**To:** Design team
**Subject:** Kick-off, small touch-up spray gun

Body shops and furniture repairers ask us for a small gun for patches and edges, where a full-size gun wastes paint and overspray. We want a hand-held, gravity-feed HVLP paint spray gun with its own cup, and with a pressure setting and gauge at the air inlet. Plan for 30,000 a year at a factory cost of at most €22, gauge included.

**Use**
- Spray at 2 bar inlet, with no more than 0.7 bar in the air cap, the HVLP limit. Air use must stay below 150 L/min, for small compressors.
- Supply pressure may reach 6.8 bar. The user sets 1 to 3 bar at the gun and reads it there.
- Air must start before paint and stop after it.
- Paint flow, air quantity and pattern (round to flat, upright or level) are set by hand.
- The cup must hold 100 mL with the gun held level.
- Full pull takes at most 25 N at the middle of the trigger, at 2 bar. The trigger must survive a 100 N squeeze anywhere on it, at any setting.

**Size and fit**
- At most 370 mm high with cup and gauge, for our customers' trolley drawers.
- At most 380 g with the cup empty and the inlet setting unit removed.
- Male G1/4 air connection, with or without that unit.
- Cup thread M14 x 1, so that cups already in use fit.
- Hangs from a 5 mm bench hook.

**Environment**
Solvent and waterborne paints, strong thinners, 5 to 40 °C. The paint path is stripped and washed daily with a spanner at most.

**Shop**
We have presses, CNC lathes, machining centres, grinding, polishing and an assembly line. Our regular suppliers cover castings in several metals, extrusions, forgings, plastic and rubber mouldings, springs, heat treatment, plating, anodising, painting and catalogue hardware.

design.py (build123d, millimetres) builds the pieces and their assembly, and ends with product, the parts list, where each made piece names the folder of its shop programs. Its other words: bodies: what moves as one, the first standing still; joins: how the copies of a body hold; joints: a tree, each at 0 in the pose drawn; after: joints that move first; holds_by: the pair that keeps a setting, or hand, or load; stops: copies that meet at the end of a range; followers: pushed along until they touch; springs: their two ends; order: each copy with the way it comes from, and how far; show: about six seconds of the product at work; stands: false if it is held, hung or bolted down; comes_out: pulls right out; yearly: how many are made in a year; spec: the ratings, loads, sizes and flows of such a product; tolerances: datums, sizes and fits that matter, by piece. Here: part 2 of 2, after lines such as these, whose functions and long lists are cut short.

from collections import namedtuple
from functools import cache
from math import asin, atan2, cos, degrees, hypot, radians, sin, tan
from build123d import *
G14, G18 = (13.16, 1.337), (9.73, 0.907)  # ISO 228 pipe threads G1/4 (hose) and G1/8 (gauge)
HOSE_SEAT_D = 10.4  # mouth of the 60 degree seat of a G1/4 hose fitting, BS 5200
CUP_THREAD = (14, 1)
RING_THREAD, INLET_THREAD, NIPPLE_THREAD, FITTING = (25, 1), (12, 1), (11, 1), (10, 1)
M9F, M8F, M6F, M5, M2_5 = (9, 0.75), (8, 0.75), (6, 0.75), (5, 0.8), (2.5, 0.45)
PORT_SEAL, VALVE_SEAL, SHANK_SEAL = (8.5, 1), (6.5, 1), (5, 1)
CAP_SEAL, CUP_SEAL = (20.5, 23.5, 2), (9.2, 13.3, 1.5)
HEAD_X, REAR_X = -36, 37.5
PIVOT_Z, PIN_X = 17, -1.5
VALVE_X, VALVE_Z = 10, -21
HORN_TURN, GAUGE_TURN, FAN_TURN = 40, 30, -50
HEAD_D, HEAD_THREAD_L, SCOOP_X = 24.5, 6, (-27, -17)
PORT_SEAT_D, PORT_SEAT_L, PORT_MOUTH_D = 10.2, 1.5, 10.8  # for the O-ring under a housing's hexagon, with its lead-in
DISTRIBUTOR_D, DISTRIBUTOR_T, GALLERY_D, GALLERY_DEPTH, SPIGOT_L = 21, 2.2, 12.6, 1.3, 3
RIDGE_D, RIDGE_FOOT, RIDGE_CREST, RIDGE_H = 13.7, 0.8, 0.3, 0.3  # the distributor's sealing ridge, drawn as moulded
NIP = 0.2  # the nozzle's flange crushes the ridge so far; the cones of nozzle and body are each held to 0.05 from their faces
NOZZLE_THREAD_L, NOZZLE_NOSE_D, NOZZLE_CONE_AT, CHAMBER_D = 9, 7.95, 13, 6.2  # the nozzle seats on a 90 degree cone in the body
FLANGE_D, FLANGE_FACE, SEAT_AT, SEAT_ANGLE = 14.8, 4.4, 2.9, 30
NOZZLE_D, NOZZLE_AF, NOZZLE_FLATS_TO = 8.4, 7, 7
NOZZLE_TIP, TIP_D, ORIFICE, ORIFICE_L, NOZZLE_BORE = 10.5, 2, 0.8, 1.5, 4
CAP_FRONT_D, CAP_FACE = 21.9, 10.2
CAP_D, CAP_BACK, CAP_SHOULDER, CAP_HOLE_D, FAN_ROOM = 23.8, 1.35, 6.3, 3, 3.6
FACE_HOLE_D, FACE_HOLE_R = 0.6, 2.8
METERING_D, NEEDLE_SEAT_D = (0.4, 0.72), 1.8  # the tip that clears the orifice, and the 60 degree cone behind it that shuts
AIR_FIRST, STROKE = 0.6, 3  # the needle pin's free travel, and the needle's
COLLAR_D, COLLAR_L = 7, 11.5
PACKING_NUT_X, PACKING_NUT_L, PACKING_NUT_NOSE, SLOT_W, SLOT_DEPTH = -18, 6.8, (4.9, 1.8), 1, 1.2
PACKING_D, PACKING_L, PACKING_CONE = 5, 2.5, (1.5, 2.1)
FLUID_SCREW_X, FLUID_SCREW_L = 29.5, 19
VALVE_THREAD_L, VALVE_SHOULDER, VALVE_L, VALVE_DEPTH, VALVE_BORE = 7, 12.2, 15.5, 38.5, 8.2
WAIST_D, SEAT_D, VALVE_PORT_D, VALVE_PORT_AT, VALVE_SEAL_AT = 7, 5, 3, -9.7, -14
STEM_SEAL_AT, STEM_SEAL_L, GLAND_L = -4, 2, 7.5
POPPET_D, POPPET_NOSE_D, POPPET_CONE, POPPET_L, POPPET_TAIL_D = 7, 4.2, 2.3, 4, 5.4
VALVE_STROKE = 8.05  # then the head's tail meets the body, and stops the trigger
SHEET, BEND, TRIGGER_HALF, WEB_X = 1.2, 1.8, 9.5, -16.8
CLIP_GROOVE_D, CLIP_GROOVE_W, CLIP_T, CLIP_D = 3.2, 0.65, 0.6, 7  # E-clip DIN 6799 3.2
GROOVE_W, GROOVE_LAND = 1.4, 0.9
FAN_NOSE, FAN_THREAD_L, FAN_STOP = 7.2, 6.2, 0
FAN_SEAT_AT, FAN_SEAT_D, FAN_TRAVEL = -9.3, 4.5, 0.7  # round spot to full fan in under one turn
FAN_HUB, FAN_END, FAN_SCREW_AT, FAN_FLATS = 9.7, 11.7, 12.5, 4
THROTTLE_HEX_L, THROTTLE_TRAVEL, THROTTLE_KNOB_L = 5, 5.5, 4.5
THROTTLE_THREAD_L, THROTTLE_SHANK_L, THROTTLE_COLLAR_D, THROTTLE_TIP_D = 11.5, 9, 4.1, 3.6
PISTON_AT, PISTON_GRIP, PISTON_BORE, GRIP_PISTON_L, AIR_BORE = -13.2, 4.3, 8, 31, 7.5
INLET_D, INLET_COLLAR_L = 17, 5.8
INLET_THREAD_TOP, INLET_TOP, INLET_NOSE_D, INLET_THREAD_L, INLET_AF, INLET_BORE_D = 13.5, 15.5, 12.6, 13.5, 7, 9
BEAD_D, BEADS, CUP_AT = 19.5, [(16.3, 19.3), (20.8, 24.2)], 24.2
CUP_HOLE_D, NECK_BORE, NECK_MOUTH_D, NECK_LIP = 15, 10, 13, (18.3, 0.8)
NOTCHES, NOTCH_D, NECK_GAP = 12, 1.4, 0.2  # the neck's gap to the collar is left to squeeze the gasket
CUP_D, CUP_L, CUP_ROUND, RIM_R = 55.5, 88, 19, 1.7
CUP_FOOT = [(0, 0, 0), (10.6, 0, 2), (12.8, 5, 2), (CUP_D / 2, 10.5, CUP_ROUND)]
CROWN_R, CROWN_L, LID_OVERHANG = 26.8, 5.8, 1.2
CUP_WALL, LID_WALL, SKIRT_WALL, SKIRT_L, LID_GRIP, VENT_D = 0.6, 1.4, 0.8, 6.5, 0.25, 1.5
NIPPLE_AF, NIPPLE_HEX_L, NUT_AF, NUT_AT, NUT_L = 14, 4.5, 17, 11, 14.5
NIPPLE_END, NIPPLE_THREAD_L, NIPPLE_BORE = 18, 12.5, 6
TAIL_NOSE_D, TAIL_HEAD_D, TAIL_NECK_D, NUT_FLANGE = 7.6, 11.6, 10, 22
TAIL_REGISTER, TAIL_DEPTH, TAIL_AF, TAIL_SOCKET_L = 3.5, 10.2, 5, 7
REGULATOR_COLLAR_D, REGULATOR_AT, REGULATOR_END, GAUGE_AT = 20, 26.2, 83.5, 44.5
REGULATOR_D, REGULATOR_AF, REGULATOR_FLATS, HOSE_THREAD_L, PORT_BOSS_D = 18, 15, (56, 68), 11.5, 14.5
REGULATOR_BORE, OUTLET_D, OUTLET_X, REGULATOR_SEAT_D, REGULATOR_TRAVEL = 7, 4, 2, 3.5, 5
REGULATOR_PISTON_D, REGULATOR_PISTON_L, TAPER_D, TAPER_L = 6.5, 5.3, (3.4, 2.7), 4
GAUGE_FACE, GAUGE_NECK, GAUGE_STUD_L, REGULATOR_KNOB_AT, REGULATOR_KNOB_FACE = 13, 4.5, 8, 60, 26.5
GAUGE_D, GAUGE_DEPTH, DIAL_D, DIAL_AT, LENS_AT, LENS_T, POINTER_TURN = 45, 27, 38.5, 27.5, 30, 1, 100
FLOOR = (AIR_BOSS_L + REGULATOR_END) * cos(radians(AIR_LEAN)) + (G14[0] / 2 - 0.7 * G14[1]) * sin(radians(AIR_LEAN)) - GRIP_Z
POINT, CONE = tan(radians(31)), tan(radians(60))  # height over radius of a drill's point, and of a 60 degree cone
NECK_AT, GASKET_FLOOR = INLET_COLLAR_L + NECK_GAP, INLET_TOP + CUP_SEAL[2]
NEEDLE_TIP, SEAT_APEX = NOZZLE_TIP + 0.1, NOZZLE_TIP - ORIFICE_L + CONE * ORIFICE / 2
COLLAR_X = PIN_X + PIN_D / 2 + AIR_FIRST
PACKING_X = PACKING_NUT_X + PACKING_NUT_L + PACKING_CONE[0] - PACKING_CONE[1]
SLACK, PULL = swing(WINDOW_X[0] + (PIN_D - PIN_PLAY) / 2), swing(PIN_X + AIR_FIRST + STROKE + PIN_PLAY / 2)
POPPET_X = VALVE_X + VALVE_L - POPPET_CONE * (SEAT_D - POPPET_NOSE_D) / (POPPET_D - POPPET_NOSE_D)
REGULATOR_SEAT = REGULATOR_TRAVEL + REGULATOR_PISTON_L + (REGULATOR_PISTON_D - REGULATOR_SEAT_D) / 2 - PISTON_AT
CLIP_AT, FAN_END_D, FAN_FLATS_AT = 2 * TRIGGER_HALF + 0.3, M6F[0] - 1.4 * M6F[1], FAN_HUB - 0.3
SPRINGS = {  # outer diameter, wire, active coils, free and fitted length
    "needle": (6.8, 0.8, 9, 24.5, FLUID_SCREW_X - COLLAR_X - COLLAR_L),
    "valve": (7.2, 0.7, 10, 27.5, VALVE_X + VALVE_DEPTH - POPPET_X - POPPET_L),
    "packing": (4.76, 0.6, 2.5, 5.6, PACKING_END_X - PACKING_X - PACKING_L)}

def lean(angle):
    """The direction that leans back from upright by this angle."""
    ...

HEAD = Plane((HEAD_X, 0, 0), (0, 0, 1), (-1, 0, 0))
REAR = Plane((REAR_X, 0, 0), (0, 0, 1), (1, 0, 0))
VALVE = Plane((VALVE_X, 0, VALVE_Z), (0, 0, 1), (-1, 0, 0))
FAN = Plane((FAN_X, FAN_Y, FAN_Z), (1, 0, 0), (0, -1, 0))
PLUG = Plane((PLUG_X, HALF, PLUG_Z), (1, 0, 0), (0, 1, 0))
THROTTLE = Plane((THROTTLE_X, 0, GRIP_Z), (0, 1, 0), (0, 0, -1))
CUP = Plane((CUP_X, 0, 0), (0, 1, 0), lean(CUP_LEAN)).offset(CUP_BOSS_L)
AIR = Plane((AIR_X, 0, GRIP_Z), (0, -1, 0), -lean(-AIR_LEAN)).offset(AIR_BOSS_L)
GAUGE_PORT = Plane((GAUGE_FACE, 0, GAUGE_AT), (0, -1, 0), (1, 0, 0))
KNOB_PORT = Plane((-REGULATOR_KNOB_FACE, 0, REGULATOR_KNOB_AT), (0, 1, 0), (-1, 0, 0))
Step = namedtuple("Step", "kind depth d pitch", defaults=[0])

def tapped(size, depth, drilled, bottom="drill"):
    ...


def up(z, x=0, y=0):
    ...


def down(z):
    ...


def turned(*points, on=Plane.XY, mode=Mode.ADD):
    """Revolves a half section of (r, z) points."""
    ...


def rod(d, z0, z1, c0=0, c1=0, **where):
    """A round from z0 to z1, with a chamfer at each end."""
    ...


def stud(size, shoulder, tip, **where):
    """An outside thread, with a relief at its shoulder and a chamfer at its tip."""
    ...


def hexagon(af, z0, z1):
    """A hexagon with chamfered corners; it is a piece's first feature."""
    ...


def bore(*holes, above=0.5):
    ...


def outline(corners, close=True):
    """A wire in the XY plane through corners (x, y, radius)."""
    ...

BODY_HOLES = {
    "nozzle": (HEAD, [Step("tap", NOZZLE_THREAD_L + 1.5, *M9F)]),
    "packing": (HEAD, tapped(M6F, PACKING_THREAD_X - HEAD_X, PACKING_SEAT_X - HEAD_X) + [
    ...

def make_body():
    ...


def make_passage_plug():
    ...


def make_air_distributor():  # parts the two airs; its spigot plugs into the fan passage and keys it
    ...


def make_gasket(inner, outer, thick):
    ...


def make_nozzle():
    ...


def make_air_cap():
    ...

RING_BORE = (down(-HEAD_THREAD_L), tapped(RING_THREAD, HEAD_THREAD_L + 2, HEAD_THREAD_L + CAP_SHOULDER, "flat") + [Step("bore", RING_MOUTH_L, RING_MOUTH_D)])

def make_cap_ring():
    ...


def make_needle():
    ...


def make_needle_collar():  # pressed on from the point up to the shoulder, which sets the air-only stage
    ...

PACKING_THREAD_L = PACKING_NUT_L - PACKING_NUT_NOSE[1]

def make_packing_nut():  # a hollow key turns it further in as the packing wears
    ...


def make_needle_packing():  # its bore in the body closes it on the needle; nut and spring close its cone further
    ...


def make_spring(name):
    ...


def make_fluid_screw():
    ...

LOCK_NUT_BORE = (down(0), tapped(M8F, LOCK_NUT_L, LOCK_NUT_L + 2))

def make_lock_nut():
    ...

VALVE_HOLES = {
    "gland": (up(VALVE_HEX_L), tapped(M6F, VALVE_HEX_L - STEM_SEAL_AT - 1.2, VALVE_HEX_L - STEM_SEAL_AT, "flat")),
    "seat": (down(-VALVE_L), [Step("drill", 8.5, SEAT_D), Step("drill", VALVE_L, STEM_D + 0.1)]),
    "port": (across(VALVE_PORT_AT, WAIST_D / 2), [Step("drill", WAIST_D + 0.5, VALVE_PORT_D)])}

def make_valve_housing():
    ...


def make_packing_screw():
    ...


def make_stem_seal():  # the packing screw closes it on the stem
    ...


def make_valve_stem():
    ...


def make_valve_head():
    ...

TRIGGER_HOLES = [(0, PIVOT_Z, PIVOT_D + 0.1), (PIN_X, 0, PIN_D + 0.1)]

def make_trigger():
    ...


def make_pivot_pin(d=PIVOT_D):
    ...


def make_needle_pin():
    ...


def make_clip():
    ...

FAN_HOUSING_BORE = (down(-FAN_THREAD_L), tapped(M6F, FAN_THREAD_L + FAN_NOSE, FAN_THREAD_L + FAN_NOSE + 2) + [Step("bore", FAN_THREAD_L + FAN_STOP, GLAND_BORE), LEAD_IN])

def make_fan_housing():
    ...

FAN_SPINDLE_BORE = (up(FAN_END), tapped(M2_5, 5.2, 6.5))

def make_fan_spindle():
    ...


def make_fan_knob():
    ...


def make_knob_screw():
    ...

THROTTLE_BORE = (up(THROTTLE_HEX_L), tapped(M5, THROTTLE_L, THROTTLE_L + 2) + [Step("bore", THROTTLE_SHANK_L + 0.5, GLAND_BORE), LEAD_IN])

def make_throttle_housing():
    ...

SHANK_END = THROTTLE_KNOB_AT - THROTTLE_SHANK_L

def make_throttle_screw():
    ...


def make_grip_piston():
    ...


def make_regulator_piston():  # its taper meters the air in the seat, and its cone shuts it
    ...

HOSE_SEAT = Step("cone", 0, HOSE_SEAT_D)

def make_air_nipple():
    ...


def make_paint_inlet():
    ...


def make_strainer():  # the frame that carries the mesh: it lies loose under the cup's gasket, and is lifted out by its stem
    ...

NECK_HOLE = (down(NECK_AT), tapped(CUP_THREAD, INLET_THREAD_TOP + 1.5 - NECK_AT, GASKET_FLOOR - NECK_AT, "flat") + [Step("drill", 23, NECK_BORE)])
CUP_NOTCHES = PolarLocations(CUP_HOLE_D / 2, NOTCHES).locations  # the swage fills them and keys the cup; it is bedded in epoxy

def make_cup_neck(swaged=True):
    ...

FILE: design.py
def cup_line():
    """The outside of the cup, from the middle of its foot to the lip of its rim."""
    r, rim = CUP_D / 2, RIM_R - CUP_WALL
    with BuildLine(mode=Mode.PRIVATE) as line:
        add(outline(CUP_FOOT + [(r, CUP_L - RIM_R, 0)], close=False))
        JernArc((r, CUP_L - RIM_R), (0, 1), rim, -180)
    return line.wire()

def make_cup():
    with BuildPart() as cup:
        with BuildSketch(Plane.XZ):
            add(Face(cup_line().offset_2d(CUP_WALL, side=Side.LEFT)))
        revolve(axis=Axis.Z)
        rod(CUP_HOLE_D, -1, 1, mode=Mode.SUBTRACT)
        with Locations(CUP_NOTCHES):
            Cylinder(NOTCH_D / 2, 2, mode=Mode.SUBTRACT)
    return cup.part


def make_lid():  # only the bead near the end of its thin skirt bears on the cup
    r, rim = CUP_D / 2 - CUP_WALL, CUP_D / 2 + 2 * RIM_R - CUP_WALL + LID_OVERHANG
    bead = r + LID_GRIP
    with BuildPart() as lid:
        with BuildSketch(Plane.XZ):
            add(Face(outline([
                (0, CROWN_L + 1, 0), (CROWN_R - 0.5, CROWN_L, 1.8), (CROWN_R, LID_WALL, 0.6), (rim - 0.05, LID_WALL, 0.6), (rim, 0, 0), (r + 0.05, 0, 0.4),
                (r, 2.5 - SKIRT_L, 0), (bead, 1.7 - SKIRT_L, 0), (bead, 1.3 - SKIRT_L, 0), (r - 0.3, -SKIRT_L, 0), (r - SKIRT_WALL, -SKIRT_L, 0), (r - SKIRT_WALL - 0.15, 0, 0),
                (CROWN_R - 0.5 - LID_WALL, CROWN_L - LID_WALL, 0.6), (0, CROWN_L + 1 - LID_WALL, 0)])))
        revolve(axis=Axis.Z)
        Hole(VENT_D / 2)
    return lid.part


NUT_BORE = (down(NUT_AT), tapped(G14, NIPPLE_END - NUT_AT + 1.5, NUT_FLANGE - NUT_AT, "flat") + [Step("drill", NUT_L + 0.5, TAIL_NECK_D + 0.1)])


def make_swivel_nut():
    with BuildPart() as nut:
        hexagon(NUT_AF, NUT_AT, NUT_AT + NUT_L)
        bore(NUT_BORE)
    return nut.part


TAIL_NOSE, TAIL_END = NIPPLE_END - CONE * (HOSE_SEAT_D - TAIL_NOSE_D) / 2, REGULATOR_AT + TAIL_DEPTH
TAIL_BORE = (down(TAIL_NOSE), [Step("drill", TAIL_END - TAIL_NOSE + 0.5, TAIL_AF + 0.2)])


def make_tailpiece():  # the swivel nut draws its cone into the nipple's seat; its full neck enters the regulator and bears the hose's pull
    with BuildPart() as tail:
        turned((0, TAIL_NOSE), (TAIL_NOSE_D / 2, TAIL_NOSE), (TAIL_HEAD_D / 2, TAIL_NOSE + CONE * (TAIL_HEAD_D - TAIL_NOSE_D) / 2), (TAIL_HEAD_D / 2, NUT_FLANGE), (0, NUT_FLANGE))
        rod(TAIL_NECK_D - 0.03, NUT_FLANGE, REGULATOR_AT + TAIL_REGISTER)
        stud(M9F, REGULATOR_AT + TAIL_REGISTER, TAIL_END)
        bore(TAIL_BORE)
        with BuildSketch(up(TAIL_NOSE)):
            RegularPolygon(TAIL_AF / 2, 6, major_radius=False)
        extrude(amount=TAIL_SOCKET_L, mode=Mode.SUBTRACT)
    return tail.part


REGULATOR_HOLES = {
    "top": (down(REGULATOR_AT), tapped(M9F, TAIL_DEPTH + 1.2, TAIL_DEPTH + 2.4, "flat") + [Step("bore", TAIL_REGISTER, TAIL_NECK_D), Step("cone", 0, TAIL_NECK_D + 0.4)]),
    "outlet": (Plane((OUTLET_X, 0, REGULATOR_AT), z_dir=(0, 0, -1)), [Step("drill", REGULATOR_KNOB_AT + 0.4 - REGULATOR_AT, OUTLET_D)]),
    "bottom": (up(REGULATOR_END), [Step("flat", REGULATOR_END - REGULATOR_KNOB_AT - 3, REGULATOR_BORE), HOSE_SEAT]),
    "gauge": (GAUGE_PORT, tapped(G18, GAUGE_STUD_L + 1.5, GAUGE_STUD_L + 3.5, "flat")),
    "knob": (KNOB_PORT, tapped(FITTING, THROTTLE_THREAD_L + 1.5, REGULATOR_SEAT, "flat") + [Step("drill", REGULATOR_SEAT + TAPER_L + 2, REGULATOR_SEAT_D)])}

def regulator_forging():
    shoulder = REGULATOR_END - HOSE_THREAD_L
    with BuildPart() as body:
        turned((0, REGULATOR_AT), (REGULATOR_COLLAR_D / 2, REGULATOR_AT), (REGULATOR_COLLAR_D / 2, REGULATOR_AT + 4), (REGULATOR_D / 2, REGULATOR_AT + 7), (REGULATOR_D / 2, shoulder), (0, shoulder))
        with BuildSketch(Plane.YZ):  # flats that hold it while the hose is made up
            (z0, z1), y = REGULATOR_FLATS, REGULATOR_AF / 2
            Polygon((y, z0), (y + 2, z0 - 3), (y + 2, z1 + 3), (y, z1), align=None)
            mirror(about=Plane.YZ)
        extrude(amount=REGULATOR_D, both=True, mode=Mode.SUBTRACT)
        rod(PORT_BOSS_D, -GAUGE_FACE, 0, on=GAUGE_PORT)
        rod(PORT_BOSS_D, -REGULATOR_KNOB_FACE, 0, on=KNOB_PORT)
    return body.part


def make_regulator_body():
    with BuildPart() as body:
        add(regulator_forging())
        stud(G14, REGULATOR_END - HOSE_THREAD_L, REGULATOR_END)
        bore(*REGULATOR_HOLES.values())
    return body.part


def make_o_ring(inner, cord):
    with BuildPart() as ring:
        Torus((inner + cord) / 2, cord / 2)
    return ring.part


def make_gauge_stem():
    with BuildPart() as stem:
        Box(14, 14, GAUGE_NECK, align=(Align.CENTER, Align.CENTER, Align.MIN))
        rod(G18[0], 0, -GAUGE_STUD_L, 0, 0.5)
        rod(4, 0, -GAUGE_STUD_L - 2)
        rod(2, 2, -GAUGE_STUD_L - 2, mode=Mode.SUBTRACT)
    return stem.part

def make_gauge_case():
    front = GAUGE_NECK + GAUGE_DEPTH
    with BuildPart() as case:
        rod(GAUGE_D, GAUGE_NECK, front - 9)
        fillet(case.edges().group_by(Axis.Z)[0], 2)
        rod(GAUGE_D + 1, front - 9, front)
        fillet(case.edges().group_by(Axis.Z)[-1], 1.5)
        rod(DIAL_D, DIAL_AT, front, mode=Mode.SUBTRACT)
        rod(DIAL_D + 2, DIAL_AT - 0.5, DIAL_AT, mode=Mode.SUBTRACT)
        add(make_gauge_window(), mode=Mode.SUBTRACT)
    return case.part


def make_gauge_window():
    with BuildPart(mode=Mode.PRIVATE) as window:
        rod(DIAL_D + 2, LENS_AT, LENS_AT + LENS_T)
    return window.part


def make_gauge_dial():
    with BuildPart() as dial:
        with BuildSketch(up(DIAL_AT)):
            Circle(DIAL_D / 2 + 1)
            for r, count, length, width in ((15.6, 37, 1.6, 0.25), (13.2, 25, 1.4, 0.25), (12.4, 7, 3, 0.45)):  # the psi and bar scales
                with PolarLocations(r, count, -45, 270, endpoint=True):
                    Rectangle(length, width, mode=Mode.SUBTRACT)
        extrude(amount=-0.5)
        for x in (-3.8, 3.8):  # the dial's screws
            rod(3, 0, 0.7, 0, 0.3, on=up(DIAL_AT, x, -9))
            with Locations((x, -9, DIAL_AT + 0.7)):
                Box(3, 0.5, 0.8, mode=Mode.SUBTRACT)
        rod(1, 0, 1.5, on=up(DIAL_AT, -8.6, -7.4))  # the pointer's stop
        rod(1.4, DIAL_AT, DIAL_AT + 2)
    return dial.part


def make_gauge_pointer():
    with BuildPart() as pointer:
        with BuildSketch(up(DIAL_AT + 1)):
            Polygon((-1.3, -7.5), (1.3, -7.5), (0.8, 0), (0.25, 17), (-0.25, 17), (-0.8, 0), align=None)
        extrude(amount=0.4)
        rod(4.6, DIAL_AT + 1, DIAL_AT + 2, 0, 0.3)
        Hole(0.75)
    return pointer.part


# Places in the product
GUN = Pos(0, 0, FLOOR)
head, rear, valve, fan, plug, throttle, cup, air = (GUN * p.location for p in (HEAD, REAR, VALVE, FAN, PLUG, THROTTLE, CUP, AIR))
regulator = air * Rot(0, 0, GAUGE_TURN)
gauge, knob = regulator * GAUGE_PORT.location, regulator * KNOB_PORT.location


def on_needle(x, z=0):
    """A place on the needle's or the valve's axis, with z to the rear."""
    return GUN * Plane((x, 0, z), (0, 0, 1), (1, 0, 0)).location


def on_pin(x, z):
    return GUN * Plane((x, -TRIGGER_HALF, z), lean(90 + PULL / 2), (0, -1, 0)).location


def along(place, z, turn=0):
    return place * Location((0, 0, z), (0, 0, turn))


if __name__ == "__main__":
    assembly = Compound(children=[
        GUN * make_body(),  # Body-1
        plug * make_passage_plug(),  # Passage plug-1
        head * make_air_distributor(),  # Air distributor-1
        head * make_nozzle(),  # Nozzle-1
        along(head, (CAP_BACK - CAP_SEAL[2]) / 2) * make_gasket(*CAP_SEAL),  # Cap seal-1
        along(head, 0, HORN_TURN) * make_air_cap(),  # Air cap-1
        head * make_cap_ring(),  # Cap ring-1
        on_needle(PACKING_NUT_X) * make_packing_nut(),  # Packing nut-1
        along(head, HEAD_X - PACKING_X) * make_needle_packing(),  # Needle packing-1
        on_needle(PACKING_X + PACKING_L) * make_spring("packing"),  # Packing spring-1
        along(head, NEEDLE_TIP) * make_needle(),  # Needle-1
        on_needle(COLLAR_X) * make_needle_collar(),  # Needle collar-1
        on_needle(COLLAR_X + COLLAR_L) * make_spring("needle"),  # Needle spring-1
        on_needle(FLUID_SCREW_X) * make_fluid_screw(),  # Fluid screw-1
        rear * make_lock_nut(),  # Lock nut-1
        along(valve, 0, 30) * make_valve_housing(),  # Valve housing-1
        along(valve, VALVE_SEAL_AT) * make_o_ring(*VALVE_SEAL),  # Valve seal-1
        *[along(place, -PORT_SEAT_L / 2) * make_o_ring(*PORT_SEAL) for place in (valve, fan)],  # Port seal
        along(valve, STEM_SEAL_AT) * make_stem_seal(),  # Stem seal-1
        along(valve, STEM_SEAL_AT + STEM_SEAL_L) * make_packing_screw(),  # Packing screw-1
        on_needle(WEB_X + SHEET, VALVE_Z) * make_valve_stem(),  # Valve stem-1
        along(valve, VALVE_X - POPPET_X) * make_valve_head(),  # Valve head-1
        on_needle(POPPET_X + POPPET_L, VALVE_Z) * make_spring("valve"),  # Valve spring-1
        GUN * make_trigger(),  # Trigger-1
        on_pin(0, PIVOT_Z) * make_pivot_pin(),  # Pivot pin-1
        on_pin(PIN_X, 0) * make_needle_pin(),  # Needle pin-1
        *[along(on_pin(x, z), -CLIP_AT - CLIP_T) * make_clip() for x, z, _ in TRIGGER_HOLES],  # Clip
        fan * make_fan_housing(),  # Fan housing-1
        along(fan, 0, FAN_TURN) * make_fan_spindle(),  # Fan spindle-1
        along(fan, 0, FAN_TURN) * make_fan_knob(),  # Fan knob-1
        along(fan, FAN_SCREW_AT) * make_knob_screw(),  # Knob screw-1
        along(fan, FAN_STOP - GROOVE_LAND - GROOVE_W / 2) * make_o_ring(*SHANK_SEAL),  # Spindle seal-1
        *[place * make_throttle_housing() for place in (throttle, knob)],  # Throttle housing
        *[place * make_throttle_screw() for place in (throttle, knob)],  # Throttle screw
        *[along(place, SHANK_END + GROOVE_LAND + GROOVE_W / 2) * make_o_ring(*SHANK_SEAL) for place in (throttle, knob)],  # Spindle seal
        *[along(place, -THROTTLE_THREAD_L - CLIP_T) * make_clip() for place in (throttle, knob)],  # Clip
        along(throttle, PISTON_AT) * make_grip_piston(),  # Grip piston-1
        along(knob, PISTON_AT) * make_regulator_piston(),  # Regulator piston-1
        cup * make_paint_inlet(),  # Paint inlet-1
        along(cup, INLET_TOP) * make_strainer(),  # Strainer-1
        along(cup, INLET_TOP) * make_gasket(*CUP_SEAL),  # Cup seal-1
        cup * make_cup_neck(),  # Cup neck-1
        along(cup, CUP_AT) * make_cup(),  # Cup-1
        along(cup, CUP_AT + CUP_L) * make_lid(),  # Lid-1
        air * make_air_nipple(),  # Air nipple-1
        along(air, 0, 30) * make_swivel_nut(),  # Swivel nut-1
        air * make_tailpiece(),  # Tailpiece-1
        regulator * make_regulator_body(),  # Regulator body-1
        gauge * make_gauge_stem(),  # Gauge stem-1
        gauge * make_gauge_case(),  # Gauge case-1
        gauge * make_gauge_window(),  # Gauge window-1
        gauge * make_gauge_dial(),  # Gauge dial-1
        along(gauge, 0, POINTER_TURN) * make_gauge_pointer(),  # Gauge pointer-1
    ])


def male(size, z0, z1, on=Plane.XY):
    return [{"male": True, "d": size[0], "pitch": size[1], "from": on.from_local_coords((0, 0, z0)), "to": on.from_local_coords((0, 0, z1))}]


def female(*holes):
    mouth = lambda tap, steps: max([0] + [s.depth for s in steps if s.d > tap.d])
    return [{"male": False, "d": s.d, "pitch": s.pitch, "from": plane.offset(-mouth(s, steps)).origin, "to": plane.offset(-s.depth).origin}
            for plane, steps in holes for s in steps if s.kind == "tap"]


def made(material, finish, threads=(), **more):
    return {"material": material, "finish": finish, "threads": list(threads), **more}


def at(place, z=0, x=0):
    return (place * Pos(x, 0, z)).position


def way(place, sign=1):
    return (at(place, 1) - at(place)) * sign


def screw(name, place, size, travel, **more):
    """A joint that is screwed in (+) or out (-) over its travel."""
    return {"name": name, "type": "screw", "on": "frame", "moves": name, "at": at(place), "axis": way(place, -1), "pitch": size[1],
            "range": [360 * t / size[1] for t in travel], **more}


def put(place, travel, *copies, sign=1):
    """Copies that go in one after another along the axis of a place."""
    return [{"put": [copy], "from": way(place, sign), "travel": travel} for copy in copies]


def group(name, first, *steps):
    return [{"group": name, "steps": [{"put": [first]}, *sum(steps, [])]}]


def throttle_steps(k, place, piston):
    return (group(f"screw {k}", f"Throttle screw-{k}", put(place, 25, f"Spindle seal-{k + 1}", sign=-1))
            + group(f"throttle {k}", f"Throttle housing-{k}", put(place, 35, f"@screw {k}"),
                    [{"put": [f"Clip-{k + 2}"], "from": at(place, 0, -1) - at(place), "travel": 8}], put(place, 15, piston, sign=-1)))


ALUMINIUM, BRASS, PTFE, STAINLESS = "aluminium 6061-T6", "brass C360", "PTFE", "stainless steel 303"
MADE = {
    "Body": made(ALUMINIUM, "chrome", male(RING_THREAD, -HEAD_THREAD_L, 0, HEAD) + female(*BODY_HOLES.values())),  # heat treated to T6 after forging
    "Passage plug": made(BRASS, "chrome"),
    "Air distributor": made("HDPE", "white plastic"),
    "Nozzle": made(STAINLESS, "stainless steel", male(M9F, DISTRIBUTOR_T, -NOZZLE_THREAD_L)),
    "Cap seal": made("foam", "white plastic"),  # closed-cell polyethylene
    "Air cap": made(ALUMINIUM, "polished aluminium"),  # heat treated to T6 after forging, and clear anodised
    "Cap ring": made(BRASS, "chrome", female(RING_BORE)),
    "Packing nut": made(BRASS, "brass", male(M6F, 0, PACKING_THREAD_L)),
    "Needle packing": made(PTFE, "white plastic"),
    "Packing spring": made("stainless steel 304", "stainless steel"),
    "Needle": made(STAINLESS, "stainless steel"),
    "Needle collar": made(BRASS, "brass"),
    "Needle spring": made("stainless steel 304", "stainless steel"),
    "Fluid screw": made(BRASS, "chrome", male(M8F, FLUID_SCREW_L, 0)),
    "Lock nut": made(BRASS, "chrome", female(LOCK_NUT_BORE)),
    "Valve housing": made(BRASS, "chrome", male(FITTING, 0, -VALVE_THREAD_L) + female(VALVE_HOLES["gland"])),
    "Stem seal": made(PTFE, "white plastic"),
    "Packing screw": made(BRASS, "chrome", male(M6F, GLAND_L, 0)),
    "Valve stem": made(STAINLESS, "stainless steel"),
    "Valve head": made("acetal (POM)", "white plastic"),
    "Valve spring": made("stainless steel 304", "stainless steel"),
    "Trigger": made("structural steel S355", "chrome"),  # cold-forming sheet S355MC
    "Pivot pin": made("cold-heading steel C10C", "nickel"),
    "Needle pin": made("bolt steel 23MnB4", "nickel"),  # hardened and tempered
    "Fan housing": made(BRASS, "chrome", male(FITTING, 0, -FAN_THREAD_L) + female(FAN_HOUSING_BORE)),
    "Fan spindle": made(BRASS, "brass", male(M6F, FAN_STOP, FAN_FLATS_AT) + female(FAN_SPINDLE_BORE)),
    "Fan knob": made("zinc", "chrome"),
    "Throttle housing": made(BRASS, "chrome", male(FITTING, 0, -THROTTLE_THREAD_L) + female(THROTTLE_BORE)),
    "Throttle screw": made(BRASS, "chrome", male(M5, SHANK_END, -THROTTLE_THREAD_L)),
    "Grip piston": made("acetal (POM)", "white plastic"),
    "Regulator piston": made("acetal (POM)", "white plastic"),
    "Paint inlet": made(BRASS, "chrome", male(CUP_THREAD, INLET_COLLAR_L, INLET_THREAD_TOP) + male(INLET_THREAD, 0, -INLET_THREAD_L)),
    "Cup seal": made(PTFE, "white plastic", flexible=True),
    "Cup neck": made("aluminium 6061-T4", "polished aluminium", female(NECK_HOLE), set=True),
    "Cup": made("aluminium 3003-H14", "polished aluminium"),
    "Lid": made("HDPE", "#d8d6ea plastic", flexible=True),
    "Air nipple": made(ALUMINIUM, "polished aluminium", male(G14, NIPPLE_HEX_L, NIPPLE_END) + male(NIPPLE_THREAD, 0, -NIPPLE_THREAD_L)),  # clear anodised
    "Swivel nut": made(BRASS, "chrome", female(NUT_BORE)),
    "Tailpiece": made(STAINLESS, "stainless steel", male(M9F, REGULATOR_AT + TAIL_REGISTER, TAIL_END)),
    "Regulator body": made("brass CW617N", "chrome", male(G14, REGULATOR_END - HOSE_THREAD_L, REGULATOR_END) + female(*REGULATOR_HOLES.values()))}
GAUGE = "back-entry pressure gauge, case 45, 0 to 12 bar, G1/8"
BOUGHT = {
    "Port seal": {"bought": "ORING {}x{}".format(*PORT_SEAL), "material": "rubber FKM"},
    "Valve seal": {"bought": "ORING {}x{}".format(*VALVE_SEAL), "material": "rubber FKM"},
    "Spindle seal": {"bought": "ORING {}x{}".format(*SHANK_SEAL), "material": "rubber FKM"},
    "Clip": {"bought": "DIN6799 3.2", "material": "stainless steel 304"},
    "Knob screw": {"bought": "ISO7045 M2.5x5"},  # fitted with thread lock
    "Strainer": {"bought": "nylon mesh strainer with pull stem for gravity cups, 10 x 15", "material": "PA6", "finish": "white plastic", "grams": 0.3},
    "Gauge stem": {"bought": GAUGE, "material": "brass", "finish": "brass", "grams": 15, "threads": male(G18, 0, -GAUGE_STUD_L)},
    "Gauge case": {"bought": GAUGE, "material": "mild steel S235", "finish": "black paint", "grams": 55},
    "Gauge window": {"bought": GAUGE, "material": "PC", "finish": "clear", "grams": 1.5},
    "Gauge dial": {"bought": GAUGE, "material": "aluminium", "finish": "white paint", "grams": 1.5},
    "Gauge pointer": {"bought": GAUGE, "material": "aluminium", "finish": "black paint", "grams": 0.15}}
pivot = on_pin(0, PIVOT_Z)

spring_ends = lambda x, name, z=0: (at(on_needle(x, z)), at(on_needle(x + SPRINGS[name][-1], z)))
needle_spring, valve_spring = spring_ends(COLLAR_X + COLLAR_L, "needle"), spring_ends(POPPET_X + POPPET_L, "valve", VALVE_Z)

product = {
    "name": "Mini HVLP gravity-feed paint spray gun",
    "yearly": 30000,
    "stands": False,
    "pieces": {**{name: {"folder": name.lower().replace(" ", "_"), **piece} for name, piece in MADE.items()}, **BOUGHT},
    "bodies": {
        "frame": ["Body-1"],
        "trigger": ["Trigger-1", "Needle pin-1", "Clip-2"],  # the pin is free to turn in the cheeks
        "needle": ["Needle-1", "Needle collar-1"],
        "air valve": ["Valve stem-1", "Valve head-1"],
        "fluid": ["Fluid screw-1"],
        "lock": ["Lock nut-1"],
        "ring": ["Cap ring-1"],
        "cap": ["Air cap-1"],
        "fan": ["Fan spindle-1", "Fan knob-1", "Knob screw-1", "Spindle seal-1"],
        "throttle": ["Throttle screw-1", "Clip-3", "Grip piston-1", "Spindle seal-2"],
        "regulator": ["Throttle screw-2", "Clip-4", "Regulator piston-1", "Spindle seal-3"],
        "cup": ["Cup neck-1", "Cup-1", "Cup seal-1"],
        "lid": ["Lid-1"],
        "pointer": ["Gauge pointer-1"]},
    "joins": [
        ["Passage plug-1", "Body-1", "press"], ["Needle collar-1", "Needle-1", "press"], ["Valve head-1", "Valve stem-1", "press"],
        ["Grip piston-1", "Throttle screw-1", "press"], ["Regulator piston-1", "Throttle screw-2", "press"],
        ["Cup neck-1", "Cup-1", "stake"], ["Cup neck-1", "Cup-1", "glue"]],

    "joints": [
        {"name": "trigger", "type": "hinge", "on": "frame", "moves": "trigger", "at": at(pivot), "axis": way(pivot), "range": [SLACK, PULL]},
        {"name": "needle", "type": "slide", "on": "frame", "moves": "needle", "at": at(head), "axis": [1, 0, 0], "range": [0, STROKE]},
        {"name": "air valve", "type": "slide", "on": "frame", "moves": "air valve", "at": at(valve), "axis": [1, 0, 0], "range": [0, VALVE_STROKE]},
        # The fluid screw leaves its thread before the end of this range, and its spring then lies loose
        screw("fluid", rear, M8F, (-FLUID_SCREW_L, STROKE), comes_out=True, after={"lock": -360 * STROKE / M8F[1]}, holds_by=["Lock nut-1", "Body-1"]),
        screw("lock", rear, M8F, (-STROKE, 0), on="fluid"),
        screw("ring", head, RING_THREAD, (-HEAD_THREAD_L, 0), comes_out=True),
        {"name": "cap", "type": "hinge", "on": "frame", "moves": "cap", "at": at(head), "axis": way(head), "after": {"ring": -90}, "holds_by": ["Air cap-1", "Cap ring-1"]},
        screw("fan", fan, M6F, (0, FAN_TRAVEL), holds_by=["Spindle seal-1", "Fan housing-1"]),
        screw("throttle", throttle, M5, (0, THROTTLE_TRAVEL), holds_by=["Spindle seal-2", "Throttle housing-1"]),
        screw("regulator", knob, M5, (0, REGULATOR_TRAVEL), holds_by=["Spindle seal-3", "Throttle housing-2"]),
        screw("cup", cup, CUP_THREAD, (NECK_AT - INLET_TOP, 0), comes_out=True),
        {"name": "lid", "type": "slide", "on": "cup", "moves": "lid", "at": at(cup, CUP_AT + CUP_L), "axis": way(cup), "range": [0, SKIRT_L], "comes_out": True, "holds_by": ["Lid-1", "Cup-1"]},
        {"name": "pointer", "type": "hinge", "on": "frame", "moves": "pointer", "at": at(gauge), "axis": way(gauge, -1), "range": [-20, 240], "holds_by": "load"}],
    "followers": [
        {"joint": "air valve", "between": ["Valve stem-1", "Trigger-1"], "toward": -1},
        {"joint": "needle", "between": ["Needle collar-1", "Needle pin-1"], "toward": -1}],
    "stops": [
        {"joint": "lid", "at": 0, "between": ["Lid-1", "Cup-1"]},
        {"joint": "cup", "at": 0, "between": ["Cup seal-1", "Paint inlet-1"]},
        {"joint": "trigger", "at": SLACK, "between": ["Needle pin-1", "Body-1"]},
        {"joint": "air valve", "at": 0, "between": ["Valve head-1", "Valve housing-1"]},
        {"joint": "air valve", "at": VALVE_STROKE, "between": ["Valve head-1", "Body-1"]},
        {"joint": "needle", "at": 0, "between": ["Needle-1", "Nozzle-1"]},
        {"joint": "needle", "at": STROKE, "between": ["Needle-1", "Fluid screw-1"]},
        {"joint": "fan", "at": 360 * FAN_TRAVEL / M6F[1], "between": ["Fan spindle-1", "Body-1"]},
        {"joint": "fan", "at": 0, "between": ["Fan spindle-1", "Fan housing-1"]},
        {"joint": "throttle", "at": 0, "between": ["Clip-3", "Throttle housing-1"]},
        {"joint": "throttle", "at": 360 * THROTTLE_TRAVEL / M5[1], "between": ["Throttle screw-1", "Throttle housing-1"]},
        {"joint": "regulator", "at": 0, "between": ["Clip-4", "Throttle housing-2"]},
        {"joint": "regulator", "at": 360 * REGULATOR_TRAVEL / M5[1], "between": ["Regulator piston-1", "Regulator body-1"]}],
    "springs": [
        {"copy": "Needle spring-1", "from": ["needle", needle_spring[0]], "to": ["fluid", needle_spring[1]]},
        {"copy": "Valve spring-1", "from": ["air valve", valve_spring[0]], "to": ["frame", valve_spring[1]]}],
    "order": [
        {"put": ["Body-1"]},
        *put(plug, 10, "Passage plug-1"), *put(air, 20, "Air nipple-1"), *put(cup, 20, "Paint inlet-1"),
        *put(head, 40, "Packing spring-1", "Needle packing-1", "Packing nut-1"),
        *group("stem", "Valve stem-1", put(valve, 10, "Valve head-1", sign=-1)),
        *group("air valve", "Valve housing-1", put(valve, 15, "Stem seal-1", "Packing screw-1"), put(valve, 20, "Port seal-1", "Valve seal-1", sign=-1), put(valve, 50, "@stem", sign=-1)),
        *put(valve, 90, "Valve spring-1", "@air valve"),
        *group("spindle", "Fan spindle-1", put(fan, 25, "Spindle seal-1")),
        *group("fan valve", "Fan housing-1", put(fan, 25, "Port seal-2", "@spindle", sign=-1)),
        *put(fan, 20, "@fan valve", "Fan knob-1", "Knob screw-1"),
        *throttle_steps(1, throttle, "Grip piston-1"), *put(throttle, 55, "@throttle 1"),
        {"put": ["Trigger-1"], "path": [[-3, 0, 0], [0, 0, -24], [-30, 0, -30]]},
        *put(pivot, 30, "Pivot pin-1", "Needle pin-1"),
        {"put": ["Clip-1", "Clip-2"], "from": -lean(90 + PULL / 2), "travel": 8},
        *put(head, 20, "Air distributor-1", "Nozzle-1"),
        *group("needle", "Needle-1", put(head, 65, "Needle collar-1")),
        *put(rear, 95, "@needle", "Needle spring-1"),
        *group("fluid screw", "Fluid screw-1", put(rear, 20, "Lock nut-1", sign=-1)), *put(rear, 20, "@fluid screw"),
        *put(head, 30, "Cap seal-1", "Air cap-1", "Cap ring-1"),
        *group("cup", "Cup-1", put(cup, 15, "Cup neck-1", "Cup seal-1", sign=-1)),
        *put(cup, 20, "Strainer-1", "@cup", "Lid-1"),
        *throttle_steps(2, knob, "Regulator piston-1"),
        *group("regulator", "Regulator body-1", put(air, 30, "Swivel nut-1", "Tailpiece-1", sign=-1), put(knob, 25, "@throttle 2"),
               [{"put": [f"{name}-1" for name in BOUGHT if name.startswith("Gauge")], "from": way(gauge), "travel": 15}]),
        *put(air, 20, "@regulator")],
    "show": [
        {"move": {"pointer": 25, "fan": 240}, "seconds": 1.2}, {"move": {"trigger": PULL}, "seconds": 1.2}, {"move": {"fan": 0}, "seconds": 1},
        {"move": {"trigger": 0}, "seconds": 0.8}, {"move": {"ring": -90}, "seconds": 0.5}, {"move": {"cap": 90}, "seconds": 1}, {"move": {"ring": 0}, "seconds": 0.5}],
    "tolerances": {
        "Lid": {"features": [{"at": [CUP_D / 2 - CUP_WALL + LID_GRIP, 0, 1.5 - SKIRT_L], "size": [-0.15, 0.15]}]},
        "Air distributor": {"datums": [[0, FLANGE_D / 2, 0]], "features": [{"at": [0, RIDGE_D / 2, DISTRIBUTOR_T + NIP], "place": 0.04}]},
        "Air cap": {"datums": [[0, (CAP_D + CAP_FRONT_D) / 4, CAP_SHOULDER]], "features": [{"at": [0, FACE_HOLE_R, CAP_FACE], "place": 0.05}]}},
    "spec": {
        "size": [None, None, 330],
        "work": [{"drive": "trigger", "by": "finger", "out": "needle", "travel": STROKE}],
        "mates": [["Regulator body-1", "G1/4"], ["Air nipple-1", "G1/4"], ["Paint inlet-1", "M14x1"]],
        "loads": [{"joint": "trigger", "newtons": 100}, {"in": "Body-1", "bar": 6.8}, {"in": "Regulator body-1", "bar": 6.8}],
        "flows": [
            {"of": "air", "bar": 6.8, "in": at(air, REGULATOR_END - 8), "out": at(head, NOZZLE_FLATS_TO + 0.6, NOZZLE_AF / 2), "open": {"trigger": PULL}, "shut": {"trigger": 0}},
            {"of": "paint", "bar": 0.02, "in": at(cup, BEADS[0][0] + 2, NECK_BORE / 3), "out": at(head, NOZZLE_TIP - 0.2, (ORIFICE + METERING_D[0]) / 4), "open": {"trigger": PULL}, "shut": {"trigger": 0}}]}}
